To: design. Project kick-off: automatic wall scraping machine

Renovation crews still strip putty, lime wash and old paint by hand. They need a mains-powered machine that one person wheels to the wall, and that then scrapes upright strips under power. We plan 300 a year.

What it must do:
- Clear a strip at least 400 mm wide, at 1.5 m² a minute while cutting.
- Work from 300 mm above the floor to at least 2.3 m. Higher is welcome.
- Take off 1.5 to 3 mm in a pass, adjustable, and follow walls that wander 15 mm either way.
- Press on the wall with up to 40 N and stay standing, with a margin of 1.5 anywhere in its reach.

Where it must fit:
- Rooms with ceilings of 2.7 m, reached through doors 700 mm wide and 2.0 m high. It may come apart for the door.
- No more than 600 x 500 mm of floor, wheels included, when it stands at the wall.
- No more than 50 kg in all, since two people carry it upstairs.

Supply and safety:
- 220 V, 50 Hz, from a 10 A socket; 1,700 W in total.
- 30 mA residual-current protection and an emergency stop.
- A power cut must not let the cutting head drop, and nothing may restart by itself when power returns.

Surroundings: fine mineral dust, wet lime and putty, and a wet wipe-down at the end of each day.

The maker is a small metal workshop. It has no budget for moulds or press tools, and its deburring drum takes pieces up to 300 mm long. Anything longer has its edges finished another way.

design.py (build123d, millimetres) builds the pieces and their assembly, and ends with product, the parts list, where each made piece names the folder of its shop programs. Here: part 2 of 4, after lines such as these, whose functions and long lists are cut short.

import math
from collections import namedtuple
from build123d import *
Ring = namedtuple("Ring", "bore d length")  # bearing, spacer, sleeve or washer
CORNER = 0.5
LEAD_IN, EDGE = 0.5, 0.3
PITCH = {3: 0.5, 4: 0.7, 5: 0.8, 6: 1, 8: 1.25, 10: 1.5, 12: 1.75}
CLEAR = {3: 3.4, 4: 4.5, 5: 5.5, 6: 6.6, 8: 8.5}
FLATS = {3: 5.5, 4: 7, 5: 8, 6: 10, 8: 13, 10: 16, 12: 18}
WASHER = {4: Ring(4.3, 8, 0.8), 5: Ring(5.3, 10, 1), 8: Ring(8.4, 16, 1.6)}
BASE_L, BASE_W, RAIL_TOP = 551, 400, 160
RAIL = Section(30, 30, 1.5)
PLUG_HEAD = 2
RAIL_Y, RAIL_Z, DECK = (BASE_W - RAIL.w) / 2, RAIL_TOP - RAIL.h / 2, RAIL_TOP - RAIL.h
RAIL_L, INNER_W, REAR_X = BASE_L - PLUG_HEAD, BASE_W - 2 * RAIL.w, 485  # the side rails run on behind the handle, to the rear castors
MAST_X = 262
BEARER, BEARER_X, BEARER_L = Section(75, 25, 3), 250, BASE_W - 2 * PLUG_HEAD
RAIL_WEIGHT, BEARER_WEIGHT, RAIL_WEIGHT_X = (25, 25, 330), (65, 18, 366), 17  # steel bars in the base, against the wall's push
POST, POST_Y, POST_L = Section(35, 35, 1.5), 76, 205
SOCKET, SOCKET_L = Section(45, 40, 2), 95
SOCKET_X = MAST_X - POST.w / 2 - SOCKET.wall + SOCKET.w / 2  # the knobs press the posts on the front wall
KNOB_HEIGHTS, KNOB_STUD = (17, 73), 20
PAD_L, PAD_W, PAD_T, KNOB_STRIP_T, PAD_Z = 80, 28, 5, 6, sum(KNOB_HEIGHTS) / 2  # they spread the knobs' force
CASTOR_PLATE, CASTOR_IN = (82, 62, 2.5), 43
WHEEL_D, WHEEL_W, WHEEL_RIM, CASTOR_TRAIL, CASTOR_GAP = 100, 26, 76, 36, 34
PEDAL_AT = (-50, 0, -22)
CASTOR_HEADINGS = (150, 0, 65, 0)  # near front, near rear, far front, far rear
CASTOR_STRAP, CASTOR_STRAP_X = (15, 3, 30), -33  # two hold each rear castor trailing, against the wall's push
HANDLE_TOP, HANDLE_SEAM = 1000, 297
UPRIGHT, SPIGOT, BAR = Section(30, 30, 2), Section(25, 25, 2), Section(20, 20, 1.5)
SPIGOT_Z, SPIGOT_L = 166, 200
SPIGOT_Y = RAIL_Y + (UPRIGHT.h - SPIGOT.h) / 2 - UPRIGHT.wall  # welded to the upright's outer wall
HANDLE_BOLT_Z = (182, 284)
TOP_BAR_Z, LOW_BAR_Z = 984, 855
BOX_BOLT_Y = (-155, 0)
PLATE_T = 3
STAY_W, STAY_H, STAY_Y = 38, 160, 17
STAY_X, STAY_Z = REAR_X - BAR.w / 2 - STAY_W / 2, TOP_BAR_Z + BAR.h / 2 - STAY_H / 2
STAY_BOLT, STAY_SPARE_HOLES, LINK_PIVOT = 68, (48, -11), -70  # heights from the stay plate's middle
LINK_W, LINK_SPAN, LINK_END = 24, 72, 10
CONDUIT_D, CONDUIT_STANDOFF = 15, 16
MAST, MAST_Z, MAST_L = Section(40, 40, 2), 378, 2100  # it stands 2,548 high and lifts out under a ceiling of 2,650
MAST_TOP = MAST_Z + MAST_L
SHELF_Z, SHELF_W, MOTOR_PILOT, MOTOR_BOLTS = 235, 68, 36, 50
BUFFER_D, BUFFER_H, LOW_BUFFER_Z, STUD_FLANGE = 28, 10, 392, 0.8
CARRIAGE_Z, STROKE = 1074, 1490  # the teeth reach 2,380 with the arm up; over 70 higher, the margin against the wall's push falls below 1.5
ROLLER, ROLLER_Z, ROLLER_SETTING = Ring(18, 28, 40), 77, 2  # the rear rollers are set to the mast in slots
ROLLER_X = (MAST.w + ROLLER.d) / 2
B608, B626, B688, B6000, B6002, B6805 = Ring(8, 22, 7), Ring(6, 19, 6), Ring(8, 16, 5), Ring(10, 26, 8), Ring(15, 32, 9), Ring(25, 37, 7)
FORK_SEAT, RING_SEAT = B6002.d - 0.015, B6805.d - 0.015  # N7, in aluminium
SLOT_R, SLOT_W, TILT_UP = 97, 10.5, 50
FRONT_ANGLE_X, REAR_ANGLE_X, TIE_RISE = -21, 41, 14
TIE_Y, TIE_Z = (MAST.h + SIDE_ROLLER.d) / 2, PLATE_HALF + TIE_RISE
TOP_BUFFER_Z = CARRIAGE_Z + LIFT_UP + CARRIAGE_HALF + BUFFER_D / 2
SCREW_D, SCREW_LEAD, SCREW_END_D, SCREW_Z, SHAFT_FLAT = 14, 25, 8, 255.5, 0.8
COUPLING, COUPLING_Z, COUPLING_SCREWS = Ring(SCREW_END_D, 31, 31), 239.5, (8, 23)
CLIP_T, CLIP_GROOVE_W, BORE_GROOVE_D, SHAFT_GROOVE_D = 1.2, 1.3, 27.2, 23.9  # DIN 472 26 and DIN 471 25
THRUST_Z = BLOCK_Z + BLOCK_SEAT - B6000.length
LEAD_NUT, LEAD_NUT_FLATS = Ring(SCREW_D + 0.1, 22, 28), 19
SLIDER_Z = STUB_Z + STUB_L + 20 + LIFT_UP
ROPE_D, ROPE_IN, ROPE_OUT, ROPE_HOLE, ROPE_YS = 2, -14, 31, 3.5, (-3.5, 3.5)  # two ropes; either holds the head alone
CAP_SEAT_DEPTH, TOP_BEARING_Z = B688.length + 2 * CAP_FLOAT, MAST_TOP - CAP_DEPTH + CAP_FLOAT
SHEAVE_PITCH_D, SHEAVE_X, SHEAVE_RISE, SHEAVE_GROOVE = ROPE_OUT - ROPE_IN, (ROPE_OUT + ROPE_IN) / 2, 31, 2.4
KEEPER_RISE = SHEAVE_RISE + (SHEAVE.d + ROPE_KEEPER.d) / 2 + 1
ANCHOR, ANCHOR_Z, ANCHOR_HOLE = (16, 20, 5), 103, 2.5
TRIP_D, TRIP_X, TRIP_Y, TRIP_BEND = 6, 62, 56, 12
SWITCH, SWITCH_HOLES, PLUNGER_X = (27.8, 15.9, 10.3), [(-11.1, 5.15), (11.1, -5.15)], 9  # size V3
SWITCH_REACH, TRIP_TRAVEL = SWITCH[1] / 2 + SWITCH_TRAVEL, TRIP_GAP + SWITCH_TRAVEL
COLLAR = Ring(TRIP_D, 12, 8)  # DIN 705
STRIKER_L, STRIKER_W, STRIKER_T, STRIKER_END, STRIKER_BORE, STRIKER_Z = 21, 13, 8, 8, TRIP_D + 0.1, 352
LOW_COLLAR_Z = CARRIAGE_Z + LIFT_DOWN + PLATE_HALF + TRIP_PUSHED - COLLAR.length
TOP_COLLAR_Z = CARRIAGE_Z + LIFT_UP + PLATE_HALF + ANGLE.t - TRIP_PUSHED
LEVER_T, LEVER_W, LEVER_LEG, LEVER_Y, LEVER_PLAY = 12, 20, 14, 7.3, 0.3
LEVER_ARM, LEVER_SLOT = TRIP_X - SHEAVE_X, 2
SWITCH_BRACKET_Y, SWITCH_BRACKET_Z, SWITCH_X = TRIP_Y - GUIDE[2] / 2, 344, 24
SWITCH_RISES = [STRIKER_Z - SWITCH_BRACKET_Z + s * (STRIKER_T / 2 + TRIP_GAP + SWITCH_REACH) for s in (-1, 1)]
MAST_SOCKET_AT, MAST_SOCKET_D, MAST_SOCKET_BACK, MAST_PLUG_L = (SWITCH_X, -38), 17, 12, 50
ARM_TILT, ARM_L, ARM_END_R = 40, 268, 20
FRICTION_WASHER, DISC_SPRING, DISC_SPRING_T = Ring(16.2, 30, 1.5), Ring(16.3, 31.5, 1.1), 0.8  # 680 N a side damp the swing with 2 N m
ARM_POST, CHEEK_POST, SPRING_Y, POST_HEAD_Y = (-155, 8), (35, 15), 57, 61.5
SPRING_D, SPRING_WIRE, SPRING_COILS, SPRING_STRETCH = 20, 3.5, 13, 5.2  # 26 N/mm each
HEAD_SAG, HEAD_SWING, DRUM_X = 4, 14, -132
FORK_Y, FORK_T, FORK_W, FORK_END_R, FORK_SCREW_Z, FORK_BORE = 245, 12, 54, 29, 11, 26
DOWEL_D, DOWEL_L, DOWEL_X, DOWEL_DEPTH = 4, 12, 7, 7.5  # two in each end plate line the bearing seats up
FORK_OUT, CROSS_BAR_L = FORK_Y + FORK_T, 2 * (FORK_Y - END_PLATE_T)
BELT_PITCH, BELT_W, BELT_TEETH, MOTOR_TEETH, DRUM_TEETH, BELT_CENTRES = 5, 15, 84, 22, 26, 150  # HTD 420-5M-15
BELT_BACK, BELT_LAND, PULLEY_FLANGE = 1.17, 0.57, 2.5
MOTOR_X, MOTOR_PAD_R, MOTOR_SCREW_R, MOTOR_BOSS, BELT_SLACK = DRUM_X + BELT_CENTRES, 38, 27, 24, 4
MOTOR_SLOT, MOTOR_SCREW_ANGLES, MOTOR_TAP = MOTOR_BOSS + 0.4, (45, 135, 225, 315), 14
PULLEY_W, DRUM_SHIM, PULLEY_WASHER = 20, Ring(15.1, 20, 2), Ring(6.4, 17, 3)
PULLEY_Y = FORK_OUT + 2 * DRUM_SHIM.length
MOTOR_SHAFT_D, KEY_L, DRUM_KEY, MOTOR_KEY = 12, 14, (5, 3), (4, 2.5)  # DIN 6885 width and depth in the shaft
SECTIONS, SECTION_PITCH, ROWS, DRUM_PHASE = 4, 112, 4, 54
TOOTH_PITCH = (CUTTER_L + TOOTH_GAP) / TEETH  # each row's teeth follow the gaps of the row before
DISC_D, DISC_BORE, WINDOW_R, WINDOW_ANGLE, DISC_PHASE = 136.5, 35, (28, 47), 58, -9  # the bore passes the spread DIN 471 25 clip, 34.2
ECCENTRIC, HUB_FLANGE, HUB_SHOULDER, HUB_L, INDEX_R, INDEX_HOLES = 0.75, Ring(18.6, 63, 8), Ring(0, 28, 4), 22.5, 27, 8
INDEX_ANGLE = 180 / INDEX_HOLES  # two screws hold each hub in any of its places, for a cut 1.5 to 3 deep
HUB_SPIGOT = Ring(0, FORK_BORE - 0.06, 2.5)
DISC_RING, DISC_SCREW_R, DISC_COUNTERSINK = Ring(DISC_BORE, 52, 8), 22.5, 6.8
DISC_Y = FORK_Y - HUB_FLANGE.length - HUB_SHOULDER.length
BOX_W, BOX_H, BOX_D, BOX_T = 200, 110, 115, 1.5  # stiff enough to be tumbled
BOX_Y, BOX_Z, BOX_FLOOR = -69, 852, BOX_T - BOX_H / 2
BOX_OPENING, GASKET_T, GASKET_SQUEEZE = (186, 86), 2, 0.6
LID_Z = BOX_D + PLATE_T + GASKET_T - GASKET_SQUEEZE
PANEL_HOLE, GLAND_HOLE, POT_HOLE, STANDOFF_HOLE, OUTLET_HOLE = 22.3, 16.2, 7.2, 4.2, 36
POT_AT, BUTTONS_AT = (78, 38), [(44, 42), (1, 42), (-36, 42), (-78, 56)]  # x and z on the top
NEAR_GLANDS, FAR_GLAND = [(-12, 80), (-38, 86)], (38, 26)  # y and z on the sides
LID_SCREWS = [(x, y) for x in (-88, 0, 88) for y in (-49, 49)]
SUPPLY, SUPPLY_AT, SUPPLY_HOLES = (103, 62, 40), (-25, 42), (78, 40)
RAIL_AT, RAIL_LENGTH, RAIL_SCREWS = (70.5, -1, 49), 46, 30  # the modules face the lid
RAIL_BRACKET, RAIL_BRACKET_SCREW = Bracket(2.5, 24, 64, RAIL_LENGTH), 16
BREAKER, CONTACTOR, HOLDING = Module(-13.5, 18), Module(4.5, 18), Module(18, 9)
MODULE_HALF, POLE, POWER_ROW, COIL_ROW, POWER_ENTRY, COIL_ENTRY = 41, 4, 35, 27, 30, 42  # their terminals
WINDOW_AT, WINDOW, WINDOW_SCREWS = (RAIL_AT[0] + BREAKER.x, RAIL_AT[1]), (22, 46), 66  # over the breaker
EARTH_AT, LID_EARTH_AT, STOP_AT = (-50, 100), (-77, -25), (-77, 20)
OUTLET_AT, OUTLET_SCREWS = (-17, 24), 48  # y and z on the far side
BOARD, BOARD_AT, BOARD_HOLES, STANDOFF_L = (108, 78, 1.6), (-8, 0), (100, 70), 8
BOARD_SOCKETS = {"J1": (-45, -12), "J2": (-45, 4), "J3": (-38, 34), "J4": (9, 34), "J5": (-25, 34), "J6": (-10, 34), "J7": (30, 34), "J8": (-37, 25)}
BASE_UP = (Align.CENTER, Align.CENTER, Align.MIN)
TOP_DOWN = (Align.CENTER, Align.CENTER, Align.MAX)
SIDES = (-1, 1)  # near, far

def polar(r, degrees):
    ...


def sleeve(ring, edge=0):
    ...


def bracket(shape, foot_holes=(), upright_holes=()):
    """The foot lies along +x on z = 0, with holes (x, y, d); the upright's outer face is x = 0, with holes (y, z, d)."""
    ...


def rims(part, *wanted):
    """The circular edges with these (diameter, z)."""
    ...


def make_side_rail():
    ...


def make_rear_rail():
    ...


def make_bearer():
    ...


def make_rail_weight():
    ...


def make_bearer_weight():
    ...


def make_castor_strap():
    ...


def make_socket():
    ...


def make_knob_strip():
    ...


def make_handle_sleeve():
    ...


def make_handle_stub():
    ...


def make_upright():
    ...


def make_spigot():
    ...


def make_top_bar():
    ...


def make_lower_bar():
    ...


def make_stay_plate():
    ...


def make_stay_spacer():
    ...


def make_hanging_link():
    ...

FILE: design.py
def disc_outline():
    with BuildSketch() as window:
        Circle(WINDOW_R[1])
        Circle(WINDOW_R[0], mode=Mode.SUBTRACT)
        Polygon((0, 0), polar(DISC_D, 90 - WINDOW_ANGLE / 2), polar(DISC_D, 90 + WINDOW_ANGLE / 2), align=None, mode=Mode.INTERSECT)
        fillet(window.vertices(), 2)
    with BuildSketch() as outline:
        Circle(DISC_D / 2)
        Circle(DISC_BORE / 2, mode=Mode.SUBTRACT)
        with PolarLocations(0, 4):
            add(window.sketch, mode=Mode.SUBTRACT)
    return outline.sketch


def make_guide_disc():
    outline = disc_outline()
    with BuildPart() as disc:
        extrude(outline, amount=PLATE_T)
        with Locations((0, 0, PLATE_T)), PolarLocations(DISC_SCREW_R, 4, 45):
            CounterSinkHole(CLEAR[3] / 2, DISC_COUNTERSINK / 2, counter_sink_angle=90)  # ISO 10642 M3
    return disc.part


def make_disc_ring():
    with BuildPart() as ring:
        add(sleeve(DISC_RING))
        with Locations((0, 0, DISC_RING.length)):
            Hole(RING_SEAT / 2, B6805.length)  # seat of a 6805 bearing
        chamfer(rims(ring, (RING_SEAT, DISC_RING.length)), LEAD_IN)
        with PolarLocations(DISC_SCREW_R, 4, 45):
            Hole(3 / 2)
    return ring.part


def make_eccentric_hub():
    """z = 0 lies on the fork arm, z runs toward the drum."""
    seat = HUB_FLANGE.length + HUB_SHOULDER.length
    groove = sleeve(Ring(SHAFT_GROOVE_D, B6805.bore + 1, CLIP_GROOVE_W))
    with BuildPart() as hub:
        Cylinder(HUB_SPIGOT.d / 2, HUB_SPIGOT.length, align=TOP_DOWN)
        Cylinder(HUB_FLANGE.d / 2, HUB_FLANGE.length, align=BASE_UP)
        with Locations((0, ECCENTRIC)):
            Cylinder(HUB_SHOULDER.d / 2, seat, align=BASE_UP)
            Cylinder(B6805.bore / 2, HUB_L, align=BASE_UP)  # seat of a 6805 bearing
        chamfer(rims(hub, (B6805.bore, HUB_L), (HUB_SPIGOT.d, -HUB_SPIGOT.length)), LEAD_IN)
        with Locations((0, ECCENTRIC, seat + B6805.length)):
            add(groove, mode=Mode.SUBTRACT)
        Hole(HUB_FLANGE.bore / 2)
        with PolarLocations(INDEX_R, INDEX_HOLES, INDEX_ANGLE):
            Hole(4 / 2)
    return hub.part


# ======================================================================== control box

BOX_FRONT_HOLES = [(y - BOX_Y, LOW_BAR_Z - BOX_Z, CLEAR[6]) for y in BOX_BOLT_Y]
BOX_TOP_HOLES = [(*POT_AT, POT_HOLE), *[(*at, PANEL_HOLE) for at in BUTTONS_AT]]
SUPPLY_SCREWS = [(SUPPLY_AT[0] + a * SUPPLY_HOLES[0] / 2, SUPPLY_AT[1] + b * SUPPLY_HOLES[1] / 2) for a in SIDES for b in SIDES]
RAIL_BRACKET_Z = RAIL_AT[2] - RAIL_BRACKET.t
BRACKET_FOOT_HOLES = [(RAIL_BRACKET_SCREW, s * RAIL_SCREWS / 2, 4) for s in SIDES]
BRACKET_RAIL_HOLES = [(s * RAIL_SCREWS / 2, RAIL_AT[1] - BOX_FLOOR, 4) for s in SIDES]
BRACKET_SCREWS = [(RAIL_AT[0] + y, RAIL_BRACKET_Z + x) for x, y, _ in BRACKET_FOOT_HOLES]
BOX_FLOOR_HOLES = [*[(*at, CLEAR[3]) for at in SUPPLY_SCREWS], *[(*at, CLEAR[4]) for at in (*BRACKET_SCREWS, EARTH_AT)]]
BOX_GLANDS = {-1: NEAR_GLANDS, 1: [FAR_GLAND]}
BOX_SIDE_HOLES = {-1: [(*at, GLAND_HOLE) for at in NEAR_GLANDS],
                  1: [(*FAR_GLAND, GLAND_HOLE), (*OUTLET_AT, OUTLET_HOLE), *[(OUTLET_AT[0] + s * OUTLET_SCREWS / 2, OUTLET_AT[1], CLEAR[4]) for s in SIDES]]}


def make_control_box():
    """The front wall and both sides; top, floor and the lid's frame are welded to it all round."""
    t = BOX_T
    with BuildPart() as box:
        with BuildSketch(Plane.XZ):
            with Locations((0, BOX_D)):
                RectangleRounded(BOX_W, 2 * BOX_D, 2 * t)
                RectangleRounded(BOX_W - 2 * t, 2 * (BOX_D - t), t, mode=Mode.SUBTRACT)
            Rectangle(BOX_W, 2 * BOX_D, mode=Mode.INTERSECT)
        extrude(amount=BOX_H / 2, both=True)
        holes = [((x, y, 0), (0, 0, 1), d) for x, y, d in BOX_FRONT_HOLES]
        holes += [((s * BOX_W / 2, y, z), (1, 0, 0), d) for s in SIDES for y, z, d in BOX_SIDE_HOLES[s]]
        for at, normal, d in holes:
            with Locations(Plane(at, z_dir=normal)):
                Cylinder(d / 2, 3 * t, mode=Mode.SUBTRACT)
    return box.part


def box_panel(holes):
    """Top or floor; its y is the box's z."""
    with BuildPart() as panel:
        with BuildSketch() as outline:
            with Locations((0, BOX_T)):
                Rectangle(BOX_W - 2 * BOX_T, BOX_D - BOX_T, align=(Align.CENTER, Align.MIN))
            fillet(outline.vertices().group_by(Axis.Y)[0], BOX_T)
            for x, y, d in holes:
                with Locations((x, y)):
                    Circle(d / 2, mode=Mode.SUBTRACT)
        extrude(amount=BOX_T)
    return panel.part


def make_box_top():
    return box_panel(BOX_TOP_HOLES)


def make_box_floor():
    return box_panel(BOX_FLOOR_HOLES)


def box_rim(thickness, hole):
    with BuildPart() as rim:
        with BuildSketch():
            RectangleRounded(BOX_W, BOX_H, 1)
            RectangleRounded(*BOX_OPENING, 1, mode=Mode.SUBTRACT)
            with Locations(*LID_SCREWS):
                Circle(hole / 2, mode=Mode.SUBTRACT)
        extrude(amount=thickness)
    return rim.part


def make_lid_frame():
    return box_rim(PLATE_T, 4)


def make_lid_gasket():
    return box_rim(GASKET_T, CLEAR[4])


def make_box_lid():
    with BuildPart() as lid:
        with BuildSketch():
            RectangleRounded(BOX_W, BOX_H, 1)
            with Locations(*LID_SCREWS, LID_EARTH_AT, *[(WINDOW_AT[0], WINDOW_AT[1] + s * WINDOW_SCREWS / 2) for s in SIDES]):
                Circle(CLEAR[4] / 2, mode=Mode.SUBTRACT)
            with Locations(STOP_AT):
                Circle(PANEL_HOLE / 2, mode=Mode.SUBTRACT)
            with Locations(WINDOW_AT):
                RectangleRounded(*WINDOW, 1, mode=Mode.SUBTRACT)
            with Locations(BOARD_AT), GridLocations(*BOARD_HOLES, 2, 2):
                Circle(STANDOFF_HOLE / 2, mode=Mode.SUBTRACT)
        extrude(amount=BOX_T)
    return lid.part


def make_rail_bracket():
    return bracket(RAIL_BRACKET, BRACKET_FOOT_HOLES, BRACKET_RAIL_HOLES)


def make_lift_board():
    with BuildPart() as board:
        Box(*BOARD, align=BASE_UP)
        with GridLocations(*BOARD_HOLES, 2, 2):
            Hole(3.2 / 2)
    return board.part


# ======================================================================== bought: fasteners and bearings

def hexagon(flats, height):
    with BuildPart() as head:
        with BuildSketch():
            RegularPolygon(flats / 2, 6, major_radius=False)
        extrude(amount=height)
        with BuildSketch(Plane.XZ):
            corner, bevel = 0.58 * flats, min(0.06 * flats, height / 4)
            Polygon((0, 0), (flats / 2 - 0.1, 0), (corner, bevel), (corner, height - bevel), (flats / 2 - 0.1, height), (0, height), align=None)
        revolve(axis=Axis.Z, mode=Mode.INTERSECT)
    return head.part


def shank(d, length):
    with BuildPart() as part:
        Cylinder(d / 2, length, align=TOP_DOWN)
        chamfer(rims(part, (d, -length)), min(0.6, d / 10))
    return part.part


def key_socket(flats, top, depth):
    with BuildPart() as socket:
        with BuildSketch(Plane.XY.offset(top)):
            RegularPolygon(flats / 2, 6, major_radius=False)
        extrude(amount=-depth)
    return socket.part


def hex_bolt(d, length):  # ISO 4017
    return hexagon(FLATS[d], {5: 3.5, 6: 4, 8: 5.3, 10: 6.4}[d]) + shank(d, length)


def cap_screw(d, length):  # ISO 4762
    head, key = {6: (10, 5), 8: (13, 6)}[d]
    with BuildPart() as screw:
        Cylinder(head / 2, d, align=BASE_UP)
        chamfer(rims(screw, (head, d)), d / 12)
        add(shank(d, length))
        add(key_socket(key, d, 0.55 * d), mode=Mode.SUBTRACT)
    return screw.part


def button_screw(d, length):  # ISO 7380
    head, key = {3: (5.7, 2), 4: (7.6, 2.5), 5: (9.5, 3), 6: (10.5, 4)}[d]
    with BuildPart() as screw:
        with BuildSketch(Plane.XZ):
            with BuildLine():
                Polyline((0.65 * key, 0.55 * d), (0, 0.55 * d), (0, 0), (head / 2, 0), (head / 2, 0.08 * d))
                RadiusArc((0.65 * key, 0.55 * d), (head / 2, 0.08 * d), 0.6 * head)
            make_face()
        revolve(axis=Axis.Z)
        add(shank(d, length))
        add(key_socket(key, 0.55 * d, 0.35 * d), mode=Mode.SUBTRACT)
    return screw.part


def countersunk_screw(d, length):  # ISO 10642
    with BuildPart() as screw:
        Cone(d / 2, 1.12 * d, 0.62 * d, align=TOP_DOWN)
        add(shank(d, length))
        add(key_socket(2, 0, 0.4 * d), mode=Mode.SUBTRACT)
    return screw.part


def set_screw(d, length):  # ISO 4026
    return shank(d, length) - key_socket(d / 2, 0, 0.4 * d)


def plain_nut(d, flats=None, height=None):  # ISO 4032 unless sizes are given
    with BuildPart() as nut:
        add(hexagon(flats or FLATS[d], height or {4: 3.2, 8: 6.8}[d]))
        Hole(d / 2)
    return nut.part


def lock_nut(d):  # ISO 7040
    body, height = {5: (4.7, 6.2), 6: (5.2, 7), 8: (6.8, 9.2), 10: (8.4, 11.4), 12: (10.8, 14.4)}[d]
    with BuildPart() as nut:
        add(hexagon(FLATS[d], body))
        with Locations((0, 0, body)):
            Cone(0.47 * FLATS[d], 0.4 * FLATS[d], height - body, align=BASE_UP)
        Hole(d / 2)
    return nut.part


def inner_ring(bearing):
    return sleeve(Ring(bearing.bore, bearing.bore + 0.32 * (bearing.d - bearing.bore), bearing.length))


def outer_ring(bearing):
    with BuildPart() as ring:
        add(sleeve(Ring(bearing.bore + 0.32 * (bearing.d - bearing.bore) + 0.1, bearing.d, bearing.length)))
        chamfer(rims(ring, (bearing.d, 0), (bearing.d, bearing.length)), 0.3)
    return ring.part


def circlip(bore, d, thickness=CLIP_T):
    with BuildPart() as clip:
        add(sleeve(Ring(bore, d, thickness)))
        Box(d, 3, 3 * thickness, align=(Align.MIN, Align.CENTER, Align.CENTER), mode=Mode.SUBTRACT)
        with Locations(*[polar((bore + d) / 4, s * 16) for s in SIDES]):
            Hole(0.7)
    return clip.part


def parallel_key(width):  # DIN 6885 A; it stands on x = 0 and runs along z
    with BuildPart() as key:
        with BuildSketch(Plane.YZ):
            SlotOverall(KEY_L, width, rotation=90)
        extrude(amount=width)
    return key.part


def make_collar():  # DIN 705 A
    with BuildPart() as collar:
        add(sleeve(COLLAR))
        with Locations(Plane((0, 0, COLLAR.length / 2), z_dir=(1, 0, 0))):
            Cylinder(4 / 2, COLLAR.d, align=BASE_UP, mode=Mode.SUBTRACT)
    return collar.part


def make_dowel():  # ISO 2338
    with BuildPart() as dowel:
        Cylinder(DOWEL_D / 2, DOWEL_L, align=BASE_UP)
        chamfer(dowel.edges().filter_by(GeomType.CIRCLE), 0.4)
    return dowel.part


def make_disc_spring():  # DIN 2093 C, as pressed; it stands on its inner edge
    bore, d, height = DISC_SPRING
    with BuildPart() as spring:
        with BuildSketch(Plane.XZ):
            Polygon((bore / 2, 0), (d / 2, height - DISC_SPRING_T), (d / 2, height), (bore / 2, DISC_SPRING_T), align=None)
        revolve(axis=Axis.Z)
    return spring.part


def tube_plug(section):
    w, h = section.w - 2 * section.wall, section.h - 2 * section.wall
    with BuildPart() as plug:
        with BuildSketch():
            RectangleRounded(section.w, section.h, section.wall + CORNER)
        extrude(amount=PLUG_HEAD)
        chamfer(plug.faces().sort_by(Axis.Z)[-1].edges(), 0.8)
        Box(w - 2.4, h - 2.4, 13, align=TOP_DOWN)
        with BuildSketch(*[Plane.XY.offset(z) for z in (-4, -8, -12)]):  # ribs
            RectangleRounded(w + 0.08, h + 0.08, 1)
        extrude(amount=1)
        Box(w - 5.6, h - 5.6, 13, align=TOP_DOWN, mode=Mode.SUBTRACT)
    return plug.part


def make_star_knob():  # DIN 6336
    with BuildPart() as knob:
        with BuildSketch(Plane.XY.offset(10)) as star:
            Circle(16)
            with PolarLocations(18, 7):
                Circle(4.8, mode=Mode.SUBTRACT)
            fillet(star.vertices(), 2)
        extrude(amount=11)
        fillet(knob.faces().sort_by(Axis.Z)[-1].edges(), 1.5)
        Cylinder(6, 10, align=BASE_UP)
        Cylinder(3, 13, align=BASE_UP, mode=Mode.SUBTRACT)
    return knob.part


def make_knob_stud():
    return shank(6, KNOB_STUD) + Cylinder(3, 13, align=BASE_UP)


def make_buffer():
    with BuildPart() as buffer:
        Cylinder(BUFFER_D / 2, BUFFER_H, align=BASE_UP)
        fillet(rims(buffer, (BUFFER_D, BUFFER_H)), 2)
        Hole(8 / 2)
        Cylinder(10 / 2, 1, align=BASE_UP, mode=Mode.SUBTRACT)
    return buffer.part


def weld_stud(d, length):  # ISO 13918 PT
    with BuildPart() as stud:
        Cylinder((d + 1) / 2, STUD_FLANGE, align=BASE_UP)
        Cylinder(d / 2, length, align=BASE_UP)
    return stud.part


def make_conduit_clip():
    """Its foot stands on z = 0; the conduit runs along y."""
    with BuildPart() as clip:
        with BuildSketch(Plane.XZ):
            Rectangle(12, CONDUIT_STANDOFF, align=(Align.CENTER, Align.MIN))
            with Locations((0, CONDUIT_STANDOFF)):
                Circle(CONDUIT_D / 2 + 1.5)
                Circle(CONDUIT_D / 2, mode=Mode.SUBTRACT)
                Rectangle(11, CONDUIT_D, align=(Align.CENTER, Align.MIN), mode=Mode.SUBTRACT)
        extrude(amount=6, both=True)
        Hole(6 / 2)
    return clip.part


# ======================================================================== bought: castors

AXLE_AT = (-CASTOR_TRAIL, 0, WHEEL_D / 2 - DECK)
CROWN_Z = -12


def make_castor_plate():
    length, width, t = CASTOR_PLATE
    with BuildPart() as plate:
        with BuildSketch():
            RectangleRounded(length, width, 6)
            with GridLocations(length - 18, width - 16, 2, 2):
                Circle(4.2, mode=Mode.SUBTRACT)
        extrude(amount=-t)
        with Locations((0, 0, -t)):
            Cone(27, 22, 4.4, align=TOP_DOWN)  # upper ball race
        Cylinder(6, 15, align=TOP_DOWN)  # king pin
        with Locations((0, 0, CROWN_Z - t - 0.1)):
            Cylinder(9, 2, align=TOP_DOWN)
    return plate.part


def make_castor_fork():
    t = CASTOR_PLATE[2]
    with BuildPart() as fork:
        with BuildSketch(Plane.YZ):  # crown and legs
            with Locations((0, CROWN_Z - DECK)):
                RectangleRounded(CASTOR_GAP + 2 * t, 2 * DECK, 2.5 * t)
                RectangleRounded(CASTOR_GAP, 2 * (DECK - t), 1.5 * t, mode=Mode.SUBTRACT)
        extrude(amount=WHEEL_D, both=True)
        with BuildSketch(Plane.XZ) as side:
            Polygon((28, CROWN_Z), (-56, CROWN_Z), (-56, -27), (-44, -34), (-46, -110), (28, -22), align=None)
            fillet(side.vertices().sort_by(Axis.Y)[0], 10)
        extrude(amount=CASTOR_GAP, both=True, mode=Mode.INTERSECT)
        with Locations((-60, 0, CROWN_Z)):  # open above the pedal
            Box(50, CASTOR_GAP, 16, mode=Mode.SUBTRACT)
        with Locations((0, 0, CROWN_Z)):
            Cone(30, 27, 5, align=BASE_UP)  # lower ball race
            Cylinder(6.1, 20, mode=Mode.SUBTRACT)
        with Locations(Plane(AXLE_AT, z_dir=(0, 1, 0))):
            Cylinder(4, CASTOR_GAP + 2 * t)
        with BuildSketch(*[Plane(AXLE_AT, z_dir=(0, s, 0)).offset(CASTOR_GAP / 2 + t) for s in SIDES]):
            RegularPolygon(6, 6, major_radius=False)
        extrude(amount=5)
        with Locations(Plane(PEDAL_AT, z_dir=(0, 1, 0))):
            Cylinder(2.5, CASTOR_GAP + 2 * t + 2)
    return fork.part


def make_castor_wheel():
    with BuildPart() as wheel:
        Cylinder(WHEEL_RIM / 2, WHEEL_W - 1)
        with Locations((0, 0, WHEEL_W / 2), (0, 0, -WHEEL_W / 2)):
            Cylinder(WHEEL_RIM / 2 - 4, 16, mode=Mode.SUBTRACT)
        Cylinder(16, WHEEL_W)
        Cylinder(9, CASTOR_GAP - 0.4)
        Hole(4.1)
    return wheel.part


def make_castor_tyre():
    with BuildPart() as tyre:
        Cylinder(WHEEL_D / 2, WHEEL_W)
        fillet(tyre.edges().filter_by(GeomType.CIRCLE), 6)
        Hole(WHEEL_RIM / 2)
    return tyre.part


def make_castor_pedal():
    with BuildPart() as pedal:
        with BuildSketch(Plane.XZ), Locations((PEDAL_AT[0], PEDAL_AT[2])):
            Circle(4.5)
            Polygon((0, 4), (-8, 9), (-22, 12), (-30, 18.5), (-36, 18.5), (-36, 15.5), (-7, -3), (0, -3), align=None)
            Circle(2.6, mode=Mode.SUBTRACT)
        extrude(amount=CASTOR_GAP / 2 - 0.2, both=True)
    return pedal.part


# ======================================================================== bought: drives

GEARHEAD_L, MOTOR_CAN_L, BRAKE_L = 26, 52, 18


def make_lift_gearhead():
    """z = 0 is the flange; the motor hangs below."""
    with BuildPart() as head:
        Cylinder(32, GEARHEAD_L, align=TOP_DOWN)
        with BuildSketch():
            RectangleRounded(64, 64, 7)
        extrude(amount=-4)
        with GridLocations(MOTOR_BOLTS, MOTOR_BOLTS, 2, 2):
            Cylinder(5.5, GEARHEAD_L, align=TOP_DOWN)
            Hole(5 / 2, 12)
        Cylinder(MOTOR_PILOT / 2, 2.5, align=BASE_UP)
        Hole(SCREW_END_D / 2 + 0.05, 15)
    return head.part


def make_lift_motor():
    with BuildPart() as can:
        Cylinder(29, MOTOR_CAN_L, align=TOP_DOWN)
        with Locations((29, 0, -MOTOR_CAN_L + 12)):
            Box(10, 16, 14)  # lead outlet
    return can.part


def make_lift_brake():
    with BuildPart() as brake:
        Cylinder(28, BRAKE_L, align=TOP_DOWN)
        fillet(rims(brake, (56, -BRAKE_L)), 4)
    return brake.part


def shaft_flat(z0, z1):
    with BuildPart() as flat:
        with Locations((SHAFT_FLAT - SCREW_END_D / 2, 0, z0)):
            Box(2, SCREW_END_D, z1 - z0, align=(Align.MAX, Align.CENTER, Align.MIN))
    return flat.part


def make_lift_motor_shaft():
    length = SCREW_Z - 1 - SHELF_Z
    with BuildPart() as shaft:
        with Locations((0, 0, -15)):
            Cylinder(SCREW_END_D / 2 - 0.01, length + 15, align=BASE_UP)
        add(shaft_flat(6, length), mode=Mode.SUBTRACT)
    return shaft.part


SCREW_THREAD_Z = (COUPLING_Z + COUPLING.length + 0.5 - SCREW_Z, THRUST_Z + 0.5 - SCREW_Z)  # M10 x 1


def make_lead_screw():
    top_bearing = TOP_BEARING_Z - SCREW_Z
    shoulder = THRUST_Z + B6000.length - SCREW_Z
    with BuildPart() as screw:
        Cylinder(SCREW_END_D / 2 - 0.01, shoulder, align=BASE_UP)
        with Locations((0, 0, top_bearing)):
            Cylinder((B688.bore + 0.008) / 2, B688.length, align=BASE_UP)  # m5 seat of a 688 bearing
        with Locations((0, 0, shoulder)):
            Cylinder(B6000.bore / 2, shoulder - SCREW_THREAD_Z[0], align=TOP_DOWN)
            Cylinder(SCREW_D / 2, top_bearing - 1 - shoulder, align=BASE_UP)
            Cylinder(B688.bore / 2 + 1, top_bearing - shoulder, align=BASE_UP)
        add(shaft_flat(0, 15), mode=Mode.SUBTRACT)
    return screw.part


def make_lead_nut():
    with BuildPart() as nut:
        add(sleeve(LEAD_NUT, LEAD_IN))
        Box(2 * LEAD_NUT.d, LEAD_NUT_FLATS, LEAD_NUT.length, align=BASE_UP, mode=Mode.INTERSECT)
    return nut.part


def make_limit_switch():
    with BuildPart() as switch:
        with BuildSketch():
            RectangleRounded(*SWITCH[:2], 2)
            with Locations(*SWITCH_HOLES):
                Circle(3.1 / 2, mode=Mode.SUBTRACT)
        extrude(amount=SWITCH[2])
        with Locations(Plane((PLUNGER_X, -2.5, SWITCH[2] / 2), z_dir=(0, 1, 0))):
            Cylinder(2.55, SWITCH[1], align=BASE_UP, mode=Mode.SUBTRACT)
    return switch.part


def make_switch_plunger():
    with BuildPart() as plunger:
        with Locations(Plane((PLUNGER_X, SWITCH_REACH, SWITCH[2] / 2), z_dir=(0, 1, 0))):
            Cylinder(2.5, SWITCH_REACH - 4, align=TOP_DOWN)
    return plunger.part


HEAD_MOTOR_L = 165


def make_head_motor():
    """z = 0 is the nose, which seats on the motor arm; the body lies below."""
    with BuildPart() as motor:
        with BuildSketch(Plane.XZ) as outline:  # nose, gear case, field case, brush end
            Polygon((0, 0), (0, -HEAD_MOTOR_L), (27, -HEAD_MOTOR_L), (30, -150), (39, -141), (41, -128), (42, -62), (45, -58),
                    (45, -30), (33, -18), (32, 0), align=None)
            fillet(outline.vertices().filter_by(lambda v: v.X > 1 and v.Y < -1), 4)
        revolve(axis=Axis.Z)
        with Locations((0, 0, -45)), PolarLocations(42, 4, 45):  # lugs of the gear case, with their screws
            Cylinder(7, 26)
            with Locations((0, 0, -13)):
                Cylinder(3.8, 5)
        with Locations(*[Plane((0, 0, -120), z_dir=(s, 0, 0)) for s in SIDES]):  # brush caps
            Cylinder(12, 44, align=BASE_UP)
            Cylinder(8, 47, align=BASE_UP)
        for start in (-122, 58):  # air slots
            with Locations((0, 0, -144)), PolarLocations(36, 6, start, 78):
                Box(9, 3.5, 16, mode=Mode.SUBTRACT)
        Cylinder(MOTOR_BOSS / 2, 6, align=BASE_UP)
        Hole(MOTOR_SHAFT_D / 2 + 1.55, 30)
        with Locations(*[polar(MOTOR_SCREW_R, a) for a in MOTOR_SCREW_ANGLES]):
            Hole(5 / 2, MOTOR_TAP)
    return motor.part


def make_head_motor_shaft():
    seat = PULLEY_Y - FORK_Y
    with BuildPart() as shaft:
        with Locations((0, 0, seat)):
            Cylinder(MOTOR_SHAFT_D / 2 + 1.5, seat + 30, align=TOP_DOWN)
            Cylinder(MOTOR_SHAFT_D / 2, PULLEY_W - 0.5, align=BASE_UP)
        with Locations((0, 0, seat + PULLEY_W - 0.5)):
            Hole(5 / 2, 14)
        with BuildSketch(Plane.YZ.offset(MOTOR_SHAFT_D / 2)), Locations((0, seat + PULLEY_W / 2)):
            SlotOverall(KEY_L, MOTOR_KEY[0], rotation=90)
        extrude(amount=-MOTOR_KEY[1], mode=Mode.SUBTRACT)
    return shaft.part


def pitch_radius(teeth):
    return teeth * BELT_PITCH / (2 * math.pi)


BELT_SLANT = math.asin((pitch_radius(DRUM_TEETH) - pitch_radius(MOTOR_TEETH)) / BELT_CENTRES)


def pulley(teeth, bore, key, first_groove):
    tip = pitch_radius(teeth) - BELT_LAND
    with BuildPart() as wheel:
        with BuildSketch():
            Circle(tip)
            with PolarLocations(tip, teeth, first_groove):
                SlotOverall(4.4, 3.3, mode=Mode.SUBTRACT)
        extrude(amount=PULLEY_W)
        with Locations((0, 0, 0.75), (0, 0, PULLEY_W - 0.75)):  # flanges
            Cylinder(tip + PULLEY_FLANGE, 1.5)
        Hole(bore / 2 + 0.01)
        Box(bore / 2 + key[0] - key[1] + 0.3, key[0], 3 * PULLEY_W, align=(Align.MIN, Align.CENTER, Align.CENTER), mode=Mode.SUBTRACT)
    return wheel.part


def belt_point(s, h):
    """The point s along the upper half of the belt, from behind the drum pulley, and h outside the pitch line."""
    r1, r2 = pitch_radius(DRUM_TEETH), pitch_radius(MOTOR_TEETH)
    wrap, run = r1 * (math.pi / 2 + BELT_SLANT), BELT_CENTRES * math.cos(BELT_SLANT)
    if s < wrap:
        return -(r1 + h) * math.cos(s / r1), (r1 + h) * math.sin(s / r1)
    if s < wrap + run:
        return (r1 + h) * math.sin(BELT_SLANT) + (s - wrap) * math.cos(BELT_SLANT), (r1 + h) * math.cos(BELT_SLANT) - (s - wrap) * math.sin(BELT_SLANT)
    turn = BELT_SLANT + (s - wrap - run) / r2
    return BELT_CENTRES + (r2 + h) * math.sin(turn), (r2 + h) * math.cos(turn)


def make_belt():
    tooth = [(-1.5, 0), (-0.9, 1.8), (0.9, 1.8), (1.5, 0)]
    upper = [belt_point((k + 0.5) * BELT_PITCH + u, -BELT_LAND - depth) for k in range(BELT_TEETH // 2) for u, depth in tooth]
    r1, r2 = pitch_radius(DRUM_TEETH) + BELT_BACK, pitch_radius(MOTOR_TEETH) + BELT_BACK
    (x1, y1), (x2, y2) = polar(r1, 90 - math.degrees(BELT_SLANT)), polar(r2, 90 - math.degrees(BELT_SLANT))
    x2 += BELT_CENTRES
    with BuildPart() as belt:
        with BuildSketch():
            with BuildLine():
                Line((x1, -y1), (x2, -y2))
                ThreePointArc((x2, -y2), (BELT_CENTRES + r2, 0), (x2, y2))
                Line((x2, y2), (x1, y1))
                ThreePointArc((x1, y1), (-r1, 0), (x1, -y1))
            make_face()
            Polygon(*[(x, -y) for x, y in upper], *upper[::-1], align=None, mode=Mode.SUBTRACT)
        extrude(amount=BELT_W / 2, both=True)
    return belt.part


# ======================================================================== bought: electrics

def make_power_supply():
    length, width, height = SUPPLY
    with BuildPart() as supply:
        Box(*SUPPLY, align=BASE_UP)
        with Locations((length / 2, 0, height)):  # step for the plugs
            Box(30, width, 36, mode=Mode.SUBTRACT)
        with Locations((length / 2 - 8, 0, height - 18)), GridLocations(0, 28, 1, 2):
            Box(11, 22, 8, align=BASE_UP)
        with Locations((-8, 0, height)), GridLocations(12, 0, 6, 1):  # air slots
            Box(4, width - 24, 2, mode=Mode.SUBTRACT)
        with GridLocations(*SUPPLY_HOLES, 2, 2):
            Hole(3 / 2, 5)
    return supply.part


def make_din_rail():  # EN 60715, 35 x 7.5
    with BuildPart() as rail:
        with BuildSketch(Plane.YZ):
            Polygon((0, 0), (13.5, 0), (13.5, 6.5), (17.5, 6.5), (17.5, 7.5), (12.5, 7.5), (12.5, 1), (0, 1), align=None)
            mirror(about=Plane.YZ)
        extrude(amount=RAIL_LENGTH / 2, both=True)
        with GridLocations(RAIL_SCREWS, 0, 2, 1):
            Hole(CLEAR[4] / 2)
    return rail.part


def rail_module(kind):
    """One module to DIN 43880, with the claws that snap under the rail's edges; z = 0 is the rail's base."""
    with BuildPart() as module:
        with BuildSketch(Plane.YZ):
            Polygon((0, 7.5), (17.5, 7.5), (17.5, 6.5), (16.8, 6.5), (18, 3), (MODULE_HALF, 3), (MODULE_HALF, 51), (22.5, 51), (22.5, 69), (0, 69), align=None)
            mirror(about=Plane.YZ)
        extrude(amount=kind.width / 2 - 0.2, both=True)
        terminals = [(s, POWER_ROW, POWER_ENTRY) for s in SIDES] + [(1, COIL_ROW, COIL_ENTRY)] * (kind == CONTACTOR)
        for side, row, entry in terminals:  # each has its screw in front and its wire's entry above or below
            with Locations((0, side * row, 51), Plane((0, side * MODULE_HALF, entry), x_dir=(1, 0, 0), z_dir=(0, side, 0))):
                with GridLocations(2 * POLE, 0, 1 if kind == HOLDING else 2, 1):
                    Hole(2.2, 5)
        if kind == BREAKER:
            with Locations((0, 6, 69)):
                Box(12, 6, 6, align=BASE_UP)
    return module.part

def make_button_body():
    with BuildPart() as body:
        Cylinder(14, 11, align=BASE_UP)
        chamfer(rims(body, (28, 11)), 1)
        Cylinder(11, 14, align=TOP_DOWN)
        Box(14, 14, 30, align=TOP_DOWN)  # contact block
    return body.part


def make_button_cap():
    with BuildPart() as cap:
        with Locations((0, 0, 11)):
            Cylinder(14, 11, align=BASE_UP)
        fillet(rims(cap, (28, 22)), 2.5)
    return cap.part


def make_stop_mushroom():
    with BuildPart() as head:
        with Locations((0, 0, 11)):
            Cylinder(9, 6, align=BASE_UP)
        with Locations((0, 0, 17)):
            Cylinder(15, 10, align=BASE_UP)
        fillet(rims(head, (30, 27)), 5)
    return head.part


def make_potentiometer():
    """z = 0 is the panel's back."""
    with BuildPart() as pot:
        Cylinder(16.5 / 2, 8.5, align=TOP_DOWN)
        Cylinder(7 / 2, 7, align=BASE_UP)
        Cylinder(6 / 2, 20, align=BASE_UP)
    return pot.part


def make_speed_knob():
    with BuildPart() as knob:
        with BuildSketch():
            Circle(9)
            with PolarLocations(9.4, 12):
                Circle(1, mode=Mode.SUBTRACT)
        extrude(amount=15)
        Cylinder(6.05 / 2, 11, align=BASE_UP, mode=Mode.SUBTRACT)
        with Locations(Plane((0, 0, 5), z_dir=(1, 0, 0))):
            Cylinder(3 / 2, 10, align=BASE_UP, mode=Mode.SUBTRACT)
    return knob.part


def make_gland():
    with BuildPart() as gland:
        Cylinder(8, 8, align=TOP_DOWN)
        Cylinder(7.6, 6, align=BASE_UP)
        with BuildSketch():
            RegularPolygon(9.5, 6, major_radius=False)
        extrude(amount=3.5)
        with Locations((0, 0, 5.5)):
            Cylinder(10.6, 16.5, align=BASE_UP)
        fillet(rims(gland, (21.2, 22)), 4)
        Hole(4.2)
    return gland.part


def outlet_flange(thickness):
    with BuildPart() as flange:
        with BuildSketch():
            RectangleRounded(42, OUTLET_SCREWS + 12, 5)
            with GridLocations(0, OUTLET_SCREWS, 1, 2):
                Circle(CLEAR[4] / 2, mode=Mode.SUBTRACT)
        extrude(amount=thickness)
    return flange.part


def make_outlet_gasket():
    with BuildPart() as gasket:
        add(outlet_flange(GASKET_T))
        Hole(OUTLET_HOLE / 2)
    return gasket.part


def make_outlet():
    with BuildPart() as outlet:
        add(outlet_flange(4))
        Cylinder(OUTLET_HOLE / 2 - 0.3, 22, align=TOP_DOWN)
        with BuildSketch(Plane.XY.offset(4)):  # the flap, shut
            RectangleRounded(38, 38, 4)
        extrude(amount=6)
        with Locations(Plane((17, 0, 8), z_dir=(0, 1, 0))):
            Cylinder(3.5, 26)
    return outlet.part


def make_window_flap():
    width, length = WINDOW
    with BuildPart() as flap:
        with BuildSketch(Plane.XY.offset(4)):
            RectangleRounded(width + 10, length + 10, 4)
        extrude(amount=7)
        with BuildSketch(Plane.XY.offset(4)):
            RectangleRounded(width + 6, length + 6, 2)
        extrude(amount=5, mode=Mode.SUBTRACT)
    return flap.part


def window_rim(thickness):
    with BuildPart() as rim:
        with BuildSketch():
            RectangleRounded(WINDOW[0] + 14, WINDOW_SCREWS + 12, 4)
            RectangleRounded(*WINDOW, 1, mode=Mode.SUBTRACT)
            with GridLocations(0, WINDOW_SCREWS, 1, 2):
                Circle(CLEAR[4] / 2, mode=Mode.SUBTRACT)
        extrude(amount=thickness)
    return rim.part


def make_mast_socket():
    """z = 0 is the panel's face."""
    with BuildPart() as socket:
        Cylinder(MAST_SOCKET_D / 2, MAST_SOCKET_BACK, align=TOP_DOWN)
        Cylinder(12.5, 3, align=BASE_UP)
        Cylinder(20 / 2, 12, align=BASE_UP)
    return socket.part


def make_mast_plug():
    """As it sits on its socket."""
    with BuildPart() as plug:
        with BuildSketch(Plane.XZ):
            Polygon((10, 4), (12.5, 4), (12.5, 18), (10, 18), (10, 40), (8, MAST_PLUG_L), (LIFT_LEAD / 2, MAST_PLUG_L),
                    (LIFT_LEAD / 2, MAST_PLUG_L - LEAD_ENTRY), (0, MAST_PLUG_L - LEAD_ENTRY), (0, 12), (10, 12), align=None)
        revolve(axis=Axis.Z)
    return plug.part


MAINS_LEAD, LIFT_LEAD, HEAD_LEAD, PENDANT_LEAD, LEAD_ENTRY = 7.5, 8, 6.5, 5.5, 20


def mains_plug(earthed):
    """GB 1002 plug, hanging from its lead at z = 0."""
    with BuildPart() as plug:
        Cone(6, 4.8, 22, align=TOP_DOWN)
        for z, width, depth in ((-22, 16, 14), (-42, 24, 24 if earthed else 16)):
            with BuildSketch(Plane.XY.offset(z)):
                RectangleRounded(width, depth, 5)
        loft()
        with BuildSketch(Plane.XY.offset(-42)):
            RectangleRounded(31, 30 if earthed else 19, 8)
        extrude(amount=-6)
        with Locations(*([(-6.35, -4, -48), (6.35, -4, -48), (0, 7, -48)] if earthed else [(-6.35, 0, -48), (6.35, 0, -48)])):
            Box(1.5, 6.3, 16, align=TOP_DOWN)
        Hole((MAINS_LEAD if earthed else HEAD_LEAD) / 2, LEAD_ENTRY)
    return plug.part


def make_pendant():
    """Hangs from its lead at z = 0; its up, halt and down buttons face +y."""
    with BuildPart() as pendant:
        with BuildSketch(Plane.XZ) as side:
            Rectangle(30, 122, align=(Align.CENTER, Align.MAX))
            fillet(side.vertices().group_by(Axis.Y)[-1], 10)
            fillet(side.vertices().group_by(Axis.Y)[0], 4)
        extrude(amount=12, both=True)
        fillet(pendant.edges().filter_by(Axis.Y, reverse=True), 3)
        with Locations(*[Plane((0, 12, z), z_dir=(0, 1, 0)) for z in (-38, -64, -90)]):
            Cylinder(8, 6)
        Hole(PENDANT_LEAD / 2, LEAD_ENTRY)
    return pendant.part


# ======================================================================== frames and places

TO_REAR, TO_FRONT, TO_NEAR, TO_FAR, TO_FLOOR = (0, 90, 0), (0, -90, 0), (90, 0, 0), (-90, 0, 0), (180, 0, 0)  # where a piece's z points


def outward(side, x, y, z=0):
    """A place y to that side of the middle plane, with z pointing away from it."""
    return Location((x, side * y, z), TO_FAR if side > 0 else TO_NEAR)


def inward(side, x, y, z=0):
    return Location((x, side * y, z), TO_NEAR if side > 0 else TO_FAR)


def standing(side, x, y, z, thickness):
    """An upright plate whose inner face is y to that side."""
    return Location((x, y + thickness if side > 0 else -y, z), TO_NEAR)


def point(frame, x=0, y=0, z=0):
    return [round(v, 3) for v in (frame * Pos(x, y, z)).position]


def way(frame, x=0, y=0, z=0):
    return [round(v, 6) for v in (frame * Pos(x, y, z)).position - frame.position]


MAST_AXIS = Pos(MAST_X, 0, 0)
CARRIAGE = Pos(MAST_X, 0, CARRIAGE_Z)
ARM = CARRIAGE * Location((-ROLLER_X, 0, 0), (0, -ARM_TILT, 0))
HEAD = ARM * Location((-ARM_L, 0, 0), (0, -HEAD_SAG, 0))
DRUM, MOTOR, DISCS = HEAD * Pos(DRUM_X, 0, 0), HEAD * Pos(MOTOR_X, 0, 0), HEAD * Pos(DRUM_X + ECCENTRIC, 0, 0)
SHEAVE_AXIS = Pos(MAST_X + SHEAVE_X, 0, MAST_TOP + SHEAVE_RISE)
KEEPER_AXIS = Pos(MAST_X + SHEAVE_X, 0, MAST_TOP + KEEPER_RISE)
SLIDER = Pos(MAST_X, 0, SLIDER_Z)
ROPE_ENDS = [SLIDER * Pos(ROPE_IN, 0, 0), CARRIAGE * Pos(ROPE_OUT, 0, ANCHOR_Z)]
STAYS = Pos(STAY_X, 0, STAY_Z)
BOX = Location(Plane((REAR_X + BAR.w / 2, BOX_Y, BOX_Z), x_dir=(0, 1, 0), z_dir=(1, 0, 0)))
LID = BOX * Pos(0, 0, LID_Z + BOX_T)
DIN_RAIL, STOP, BREAKER_WINDOW = BOX * Pos(RAIL_AT), LID * Pos(STOP_AT), LID * Pos(*WINDOW_AT, GASKET_T - GASKET_SQUEEZE)
OUTLET_SEAT = BOX * Location((BOX_W / 2, *OUTLET_AT), TO_REAR)
OUTLET = OUTLET_SEAT * Pos(0, 0, GASKET_T - GASKET_SQUEEZE)
TRIP_AXIS = Pos(MAST_X + TRIP_X, TRIP_Y, 0)
TRIP_ROD = TRIP_AXIS * Pos(0, 0, STRIKER_Z - STRIKER_T / 2)
LEVER = SHEAVE_AXIS * inward(1, 0, LEVER_Y + LEVER_T)
SWITCH_WEB = Pos(MAST_X + MAST.w / 2, SWITCH_BRACKET_Y, SWITCH_BRACKET_Z)
MAST_SOCKET = SWITCH_WEB * outward(1, MAST_SOCKET_AT[0], 0, MAST_SOCKET_AT[1])

CASTOR_SPOTS = [(x, s * RAIL_Y, DECK) for s in SIDES for x in (CASTOR_IN, BASE_L - CASTOR_IN + PLUG_HEAD)]
CASTORS = [Location(at, (0, 0, heading - 180)) for at, heading in zip(CASTOR_SPOTS, CASTOR_HEADINGS)]
CASTOR_STRAPS = [castor * Pos(CASTOR_STRAP_X, s * (CASTOR_GAP / 2 + CASTOR_PLATE[2] + CASTOR_STRAP[1] / 2), -CASTOR_PLATE[2] - CASTOR_STRAP[2])
                 for castor in CASTORS[1::2] for s in SIDES]
KNOBS = [Location((MAST_X + POST.w / 2 + PAD_T + KNOB_STUD, s * POST_Y, DECK + z), TO_REAR) for s in SIDES for z in KNOB_HEIGHTS]
LIFT_MOTOR_SCREWS = [Pos(MAST_X + a * MOTOR_BOLTS / 2, b * MOTOR_BOLTS / 2, SHELF_Z + PLATE_T) for a in SIDES for b in SIDES]
HANDLE_BOLTS = [Pos(REAR_X, s * RAIL_Y, z) for s in SIDES for z in HANDLE_BOLT_Z]
SWITCHES = [SWITCH_WEB * inward(1, SWITCH_X, SWITCH[2], SWITCH_RISES[0]), SWITCH_WEB * outward(1, SWITCH_X, 0, SWITCH_RISES[1])]
COLLARS = [*[TRIP_AXIS * Pos(0, 0, z) for z in (LOW_COLLAR_Z, TOP_COLLAR_Z)],
           *[LEVER * Pos(LEVER_ARM, 0, z) for z in (-LEVER_PLAY - COLLAR.length, LEVER_T + LEVER_PLAY)]]
BUFFERS = [Location((MAST_X - MAST.w / 2, 0, z), TO_FRONT) for z in (LOW_BUFFER_Z, TOP_BUFFER_Z)]
ROLLERS = [CARRIAGE * Pos(a * ROLLER_X, 0, b * ROLLER_Z) for a in SIDES for b in SIDES]
TIES = [CARRIAGE * Location((FRONT_ANGLE_X, a * TIE_Y, b * TIE_Z), TO_REAR) for a in SIDES for b in SIDES]
ARM_BOLTS = [ARM, ARM * Pos(-SLOT_R, 0, 0)]
SECTION_FRAMES = [DRUM * Location((0, ((SECTIONS - 1) / 2 - k) * SECTION_PITCH, 0), TO_FAR) * Rot(0, 0, DRUM_PHASE + k % 2 * 180 / ROWS)
                  for k in range(SECTIONS)]
CUTTERS = [section * Rot(0, 0, row * 360 / ROWS) * Location(Plane((0, 0, (-1) ** row * TOOTH_PITCH / 4), x_dir=(0, 0, -1), z_dir=(0, -1, 0)))
           for section in SECTION_FRAMES for row in range(ROWS)]
HEAD_MOTOR_SCREWS = [MOTOR * outward(1, 0, FORK_OUT) * Pos(*polar(MOTOR_SCREW_R, a)) for a in MOTOR_SCREW_ANGLES]
DISC_FRAMES = [DISCS * outward(s, 0, DISC_Y) * Rot(0, 0, DISC_PHASE) for s in SIDES]
SPRING_POSTS = [(Vector(point(ARM, ARM_POST[0], s * SPRING_Y, ARM_POST[1])), Vector(point(HEAD, CHEEK_POST[0], s * SPRING_Y, CHEEK_POST[1])))
                for s in SIDES]
HOOK = (SPRING_POSTS[0][1] - SPRING_POSTS[0][0]).normalized() * (8 + SPRING_WIRE) / 2  # each hook lies round the back of its M8 post
SPRING_ENDS = [(a - HOOK, b + HOOK) for a, b in SPRING_POSTS]
SPRING_L = round((SPRING_ENDS[0][1] - SPRING_ENDS[0][0]).length, 1)
BUTTONS = [BOX * Location((x, BOX_H / 2, z), TO_FAR) for x, z in BUTTONS_AT]
POT = BOX * Location((POT_AT[0], BOX_H / 2 - BOX_T, POT_AT[1]), TO_FAR)
GLANDS = [BOX * Location((s * BOX_W / 2, y, z), TO_REAR if s > 0 else TO_FRONT) for s in SIDES for y, z in BOX_GLANDS[s]]
STANDOFFS = [LID * Location((BOARD_AT[0] + a * BOARD_HOLES[0] / 2, BOARD_AT[1] + b * BOARD_HOLES[1] / 2, 0), TO_FLOOR) for a in SIDES for b in SIDES]
EARTH_STUDS = [BOX * Location((EARTH_AT[0], BOX_FLOOR, EARTH_AT[1]), TO_FAR), BOX * Location((*LID_EARTH_AT, LID_Z), TO_FLOOR)]
BOARD_FRAME = LID * Location((*BOARD_AT, -STANDOFF_L), (0, 180, 0))
CONDUIT_CLIP = STAYS * outward(1, 0, STAY_Y + 2 * PLATE_T, LINK_PIVOT - LINK_SPAN)
CONDUIT = [*[point(CONDUIT_CLIP, 0, y, CONDUIT_STANDOFF) for y in (-8, 8)],
           (437, 42, 663), (419, 55, 560), (383, 68, 497), (358, 98, 468), (334, 114, 420), (320, 126, 365)]
MAINS_PLUG_AT, PENDANT_AT, HEAD_PLUG_AT, LEAD_TIE_AT = (556, -208, 648), (600, -196, 617), (62, -150, 520), (98, -150, 827)


def on_box_floor(x, z, lift=0):
    return BOX * Location((x, BOX_FLOOR + lift, z), TO_FAR)


def under_box(x, z):
    return BOX * Location((x, -BOX_H / 2, z), TO_NEAR)


def copies(piece, places):
    return [place * piece for place in places]


# ======================================================================== names, steps and joints

def each(name, count, first=1):
    return [f"{name}-{k}" for k in range(first, first + count)]


def one(*names):
    return [f"{name}-1" for name in names]


def pairs(*names):
    return [copy for name in names for copy in each(name, 2)]


def fours(*names):
    return [copy for name in names for copy in each(name, 4)]


REAR, FRONT, FAR, NEAR, ABOVE, BELOW = [1, 0, 0], [-1, 0, 0], [0, 1, 0], [0, -1, 0], [0, 0, 1], [0, 0, -1]


def put(names, source=None, travel=40):
    step = {"put": [names] if isinstance(names, str) else names}
    return {**step, "from": source, "travel": travel} if source else step


def put_via(names, *moves):
    """moves: (way, travel), from the place outward."""
    return {**put(names), "path": [[travel * v for v in source] for source, travel in moves]}


def from_outside(name, travel=40, count=1, first=1):
    """The near copies from the near side, then the far ones from the far side."""
    return [put(each(name, count, first), NEAR, travel), put(each(name, count, first + count), FAR, travel)]


def from_inside(name, travel):
    return [put(f"{name}-1", FAR, travel), put(f"{name}-2", NEAR, travel)]


def rings(name, k=1):
    return [f"{name} inner-{k}", f"{name} outer-{k}"]


def group(name, *steps):
    return {"group": name, "steps": list(steps)}


def hinge(name, on, at, axis, **more):
    return {"name": name, "type": "hinge", "on": on, "moves": more.pop("moves", name), "at": at, "axis": axis, **more}


def made(name, material="stainless steel 304", finish="stainless steel", **more):
    return {name: {"folder": name.lower().replace(" ", "_"), "material": material, "finish": finish, **more}}


def bought(name, material, finish, grams, *threads, **more):
    return {"bought": name, "material": material, "finish": finish, "grams": grams, **({"threads": list(threads)} if threads else {}), **more}


def thread(male, d, start, end, pitch=None):
    return {"male": male, "d": d, "pitch": pitch or PITCH[d], "from": list(start), "to": list(end)}


def cable(d, finish, *runs):
    """runs: (body, point) or (body, point, direction)."""
    return {"d": d, "finish": finish, "through": [[body, *map(list, rest)] for body, *rest in runs]}


def route(body, *points, start=None, end=None):
    """Points on one body, each with the direction halfway between those of the stretches before and after it."""
    spots = [Vector(p) for p in points]
    chords = [(b - a).normalized() for a, b in zip(spots, spots[1:])]
    ways = [start or chords[0], *[(a + b).normalized() for a, b in zip(chords, chords[1:])], end or chords[-1]]
    return [(body, list(p), list(w)) for p, w in zip(spots, ways)]


def into(body, at):
    """The end of a lead, inside the plug that hangs on it."""
    return [(body, at, BELOW), (body, point(Pos(at), z=-LEAD_ENTRY), BELOW)]


def wire(colour, *points, d=2.5):
    """Points in the control box's coordinates."""
    return cable(d, f"{colour} plastic", *route("frame", *[point(BOX, *p) for p in points]))


def in_box(frame, x=0, y=0, z=0):
    return point(BOX.inverse() * frame, x, y, z)


def to_socket(name, across=0):
    """The last two points of a wire that is plugged into the board."""
    x, y = BOARD_SOCKETS[name]
    return [in_box(BOARD_FRAME, x, y + across, z) for z in (18, 8)]


def to_module(module, pole, side, entry=POWER_ENTRY):
    """A terminal above (side 1) or below (side -1)."""
    return [in_box(DIN_RAIL, module.x + pole, side * (MODULE_HALF + out), entry) for out in (3, -5)]


def to_supply(terminal):
    across = {"L": -21, "N": -14, "earth": -7, "-": 9, "+": 19}[terminal]
    return [in_box(on_box_floor(*SUPPLY_AT), SUPPLY[0] / 2 - 8, across, SUPPLY[2] + z) for z in (0, -10)]


def to_button(frame, pole=0, contact=0):
    return [in_box(frame, pole, contact, z) for z in (-36, -30)]


def to_outlet(pole):
    return [in_box(OUTLET, pole, 0, z) for z in (-30, -22)]


def from_mast_socket(d, *points, end):
    return cable(d, "black rubber", *route("frame", point(MAST_SOCKET, z=-MAST_SOCKET_BACK), *points, start=NEAR, end=end))


def joining(colour, start, *via, end, d=2.5):
    return wire(colour, *start[::-1], *via, *end, d=d)


if __name__ == "__main__":
    assembly = Compound(children=[
        *copies(make_side_rail(), [Location((PLUG_HEAD, s * RAIL_Y, RAIL_Z), TO_REAR) for s in SIDES]),  # Side rail
        Location((REAR_X, INNER_W / 2, RAIL_Z), TO_NEAR) * make_rear_rail(),  # Rear rail-1
        Location((BEARER_X, BEARER_L / 2, DECK - BEARER.h / 2), TO_NEAR) * make_bearer(),  # Bearer-1
        *copies(make_rail_weight(), [Location((RAIL_WEIGHT_X, s * RAIL_Y, DECK + RAIL.wall + RAIL_WEIGHT[0] / 2), TO_REAR) for s in SIDES]),  # Rail weight
        inward(1, BEARER_X, BEARER_WEIGHT[2] / 2, DECK - BEARER.h + BEARER.wall + BEARER_WEIGHT[1] / 2) * make_bearer_weight(),  # Bearer weight-1
        *copies(tube_plug(BEARER), [outward(s, BEARER_X, BEARER_L / 2, DECK - BEARER.h / 2) for s in SIDES]),  # Bearer plug
        *copies(make_socket(), [Pos(SOCKET_X, s * POST_Y, DECK) for s in SIDES]),  # Socket
        *copies(make_knob_strip(), [Location((SOCKET_X + SOCKET.w / 2, s * POST_Y, DECK + PAD_Z), TO_REAR) for s in SIDES]),  # Knob strip
        *copies(make_star_knob(), KNOBS),  # Star knob
        *copies(make_knob_stud(), KNOBS),  # Star knob stud
        *copies(make_handle_stub(), [Location((REAR_X, s * RAIL_Y, RAIL_TOP), (0, 0, 90 - 90 * s)) for s in SIDES]),  # Handle stub
        *copies(tube_plug(RAIL), [Location((x, s * RAIL_Y, RAIL_Z), to) for x, to in ((PLUG_HEAD, TO_FRONT), (BASE_L, TO_REAR)) for s in SIDES]),  # Rail plug
        *copies(make_castor_plate(), [Pos(at) for at in CASTOR_SPOTS]),  # Castor plate
        *copies(make_castor_fork(), CASTORS),  # Castor fork
        *copies(make_castor_wheel(), [c * Location(AXLE_AT, TO_NEAR) for c in CASTORS]),  # Castor wheel
        *copies(make_castor_tyre(), [c * Location(AXLE_AT, TO_NEAR) for c in CASTORS]),  # Castor tyre
        *copies(make_castor_pedal(), CASTORS),  # Castor pedal
        *copies(make_castor_strap(), CASTOR_STRAPS),  # Castor strap

        *copies(make_upright(), [Pos(REAR_X, s * RAIL_Y, HANDLE_SEAM) for s in SIDES]),  # Upright
        *copies(make_spigot(), [Location((REAR_X, s * SPIGOT_Y, SPIGOT_Z), (0, 0, 90 - 90 * s)) for s in SIDES]),  # Spigot
        *copies(tube_plug(UPRIGHT), [Pos(REAR_X, s * RAIL_Y, HANDLE_TOP - PLUG_HEAD) for s in SIDES]),  # Upright plug
        Location((REAR_X, INNER_W / 2, TOP_BAR_Z), TO_NEAR) * make_top_bar(),  # Top bar-1
        Location((REAR_X, INNER_W / 2, LOW_BAR_Z), TO_NEAR) * make_lower_bar(),  # Lower bar-1
        *copies(make_handle_sleeve(), [outward(s, REAR_X, INNER_W / 2, z) for s in SIDES for z in HANDLE_BOLT_Z]),  # Handle sleeve
        *copies(sleeve(WASHER[8]), [b * outward(s, 0, UPRIGHT.h / 2) for s in SIDES for b in HANDLE_BOLTS]),  # Handle washer
        *copies(hex_bolt(8, 45), [b * outward(-1, 0, UPRIGHT.h / 2 + WASHER[8].length) for b in HANDLE_BOLTS]),  # Handle bolt
        *copies(lock_nut(8), [b * outward(1, 0, UPRIGHT.h / 2 + WASHER[8].length) for b in HANDLE_BOLTS]),  # Handle nut
        *copies(make_stay_plate(), [STAYS * standing(s, 0, STAY_Y, 0, PLATE_T) for s in SIDES]),  # Stay plate
        STAYS * inward(1, 0, STAY_Y, STAY_BOLT) * make_stay_spacer(),  # Stay spacer-1
        STAYS * outward(1, 0, STAY_Y + PLATE_T, STAY_BOLT) * hex_bolt(8, 55),  # Stay bolt-1
        STAYS * outward(-1, 0, STAY_Y + PLATE_T, STAY_BOLT) * lock_nut(8),  # Stay nut-1
        *copies(make_hanging_link(), [STAYS * standing(s, 0, STAY_Y + PLATE_T, LINK_PIVOT, PLATE_T) for s in SIDES]),  # Hanging link
        *copies(button_screw(6, 14), [STAYS * outward(s, 0, STAY_Y + 2 * PLATE_T, LINK_PIVOT) for s in SIDES]),  # Link screw
        *copies(lock_nut(6), [STAYS * inward(s, 0, STAY_Y, LINK_PIVOT) for s in SIDES]),  # Link nut
        CONDUIT_CLIP * make_conduit_clip(),  # Conduit clip-1
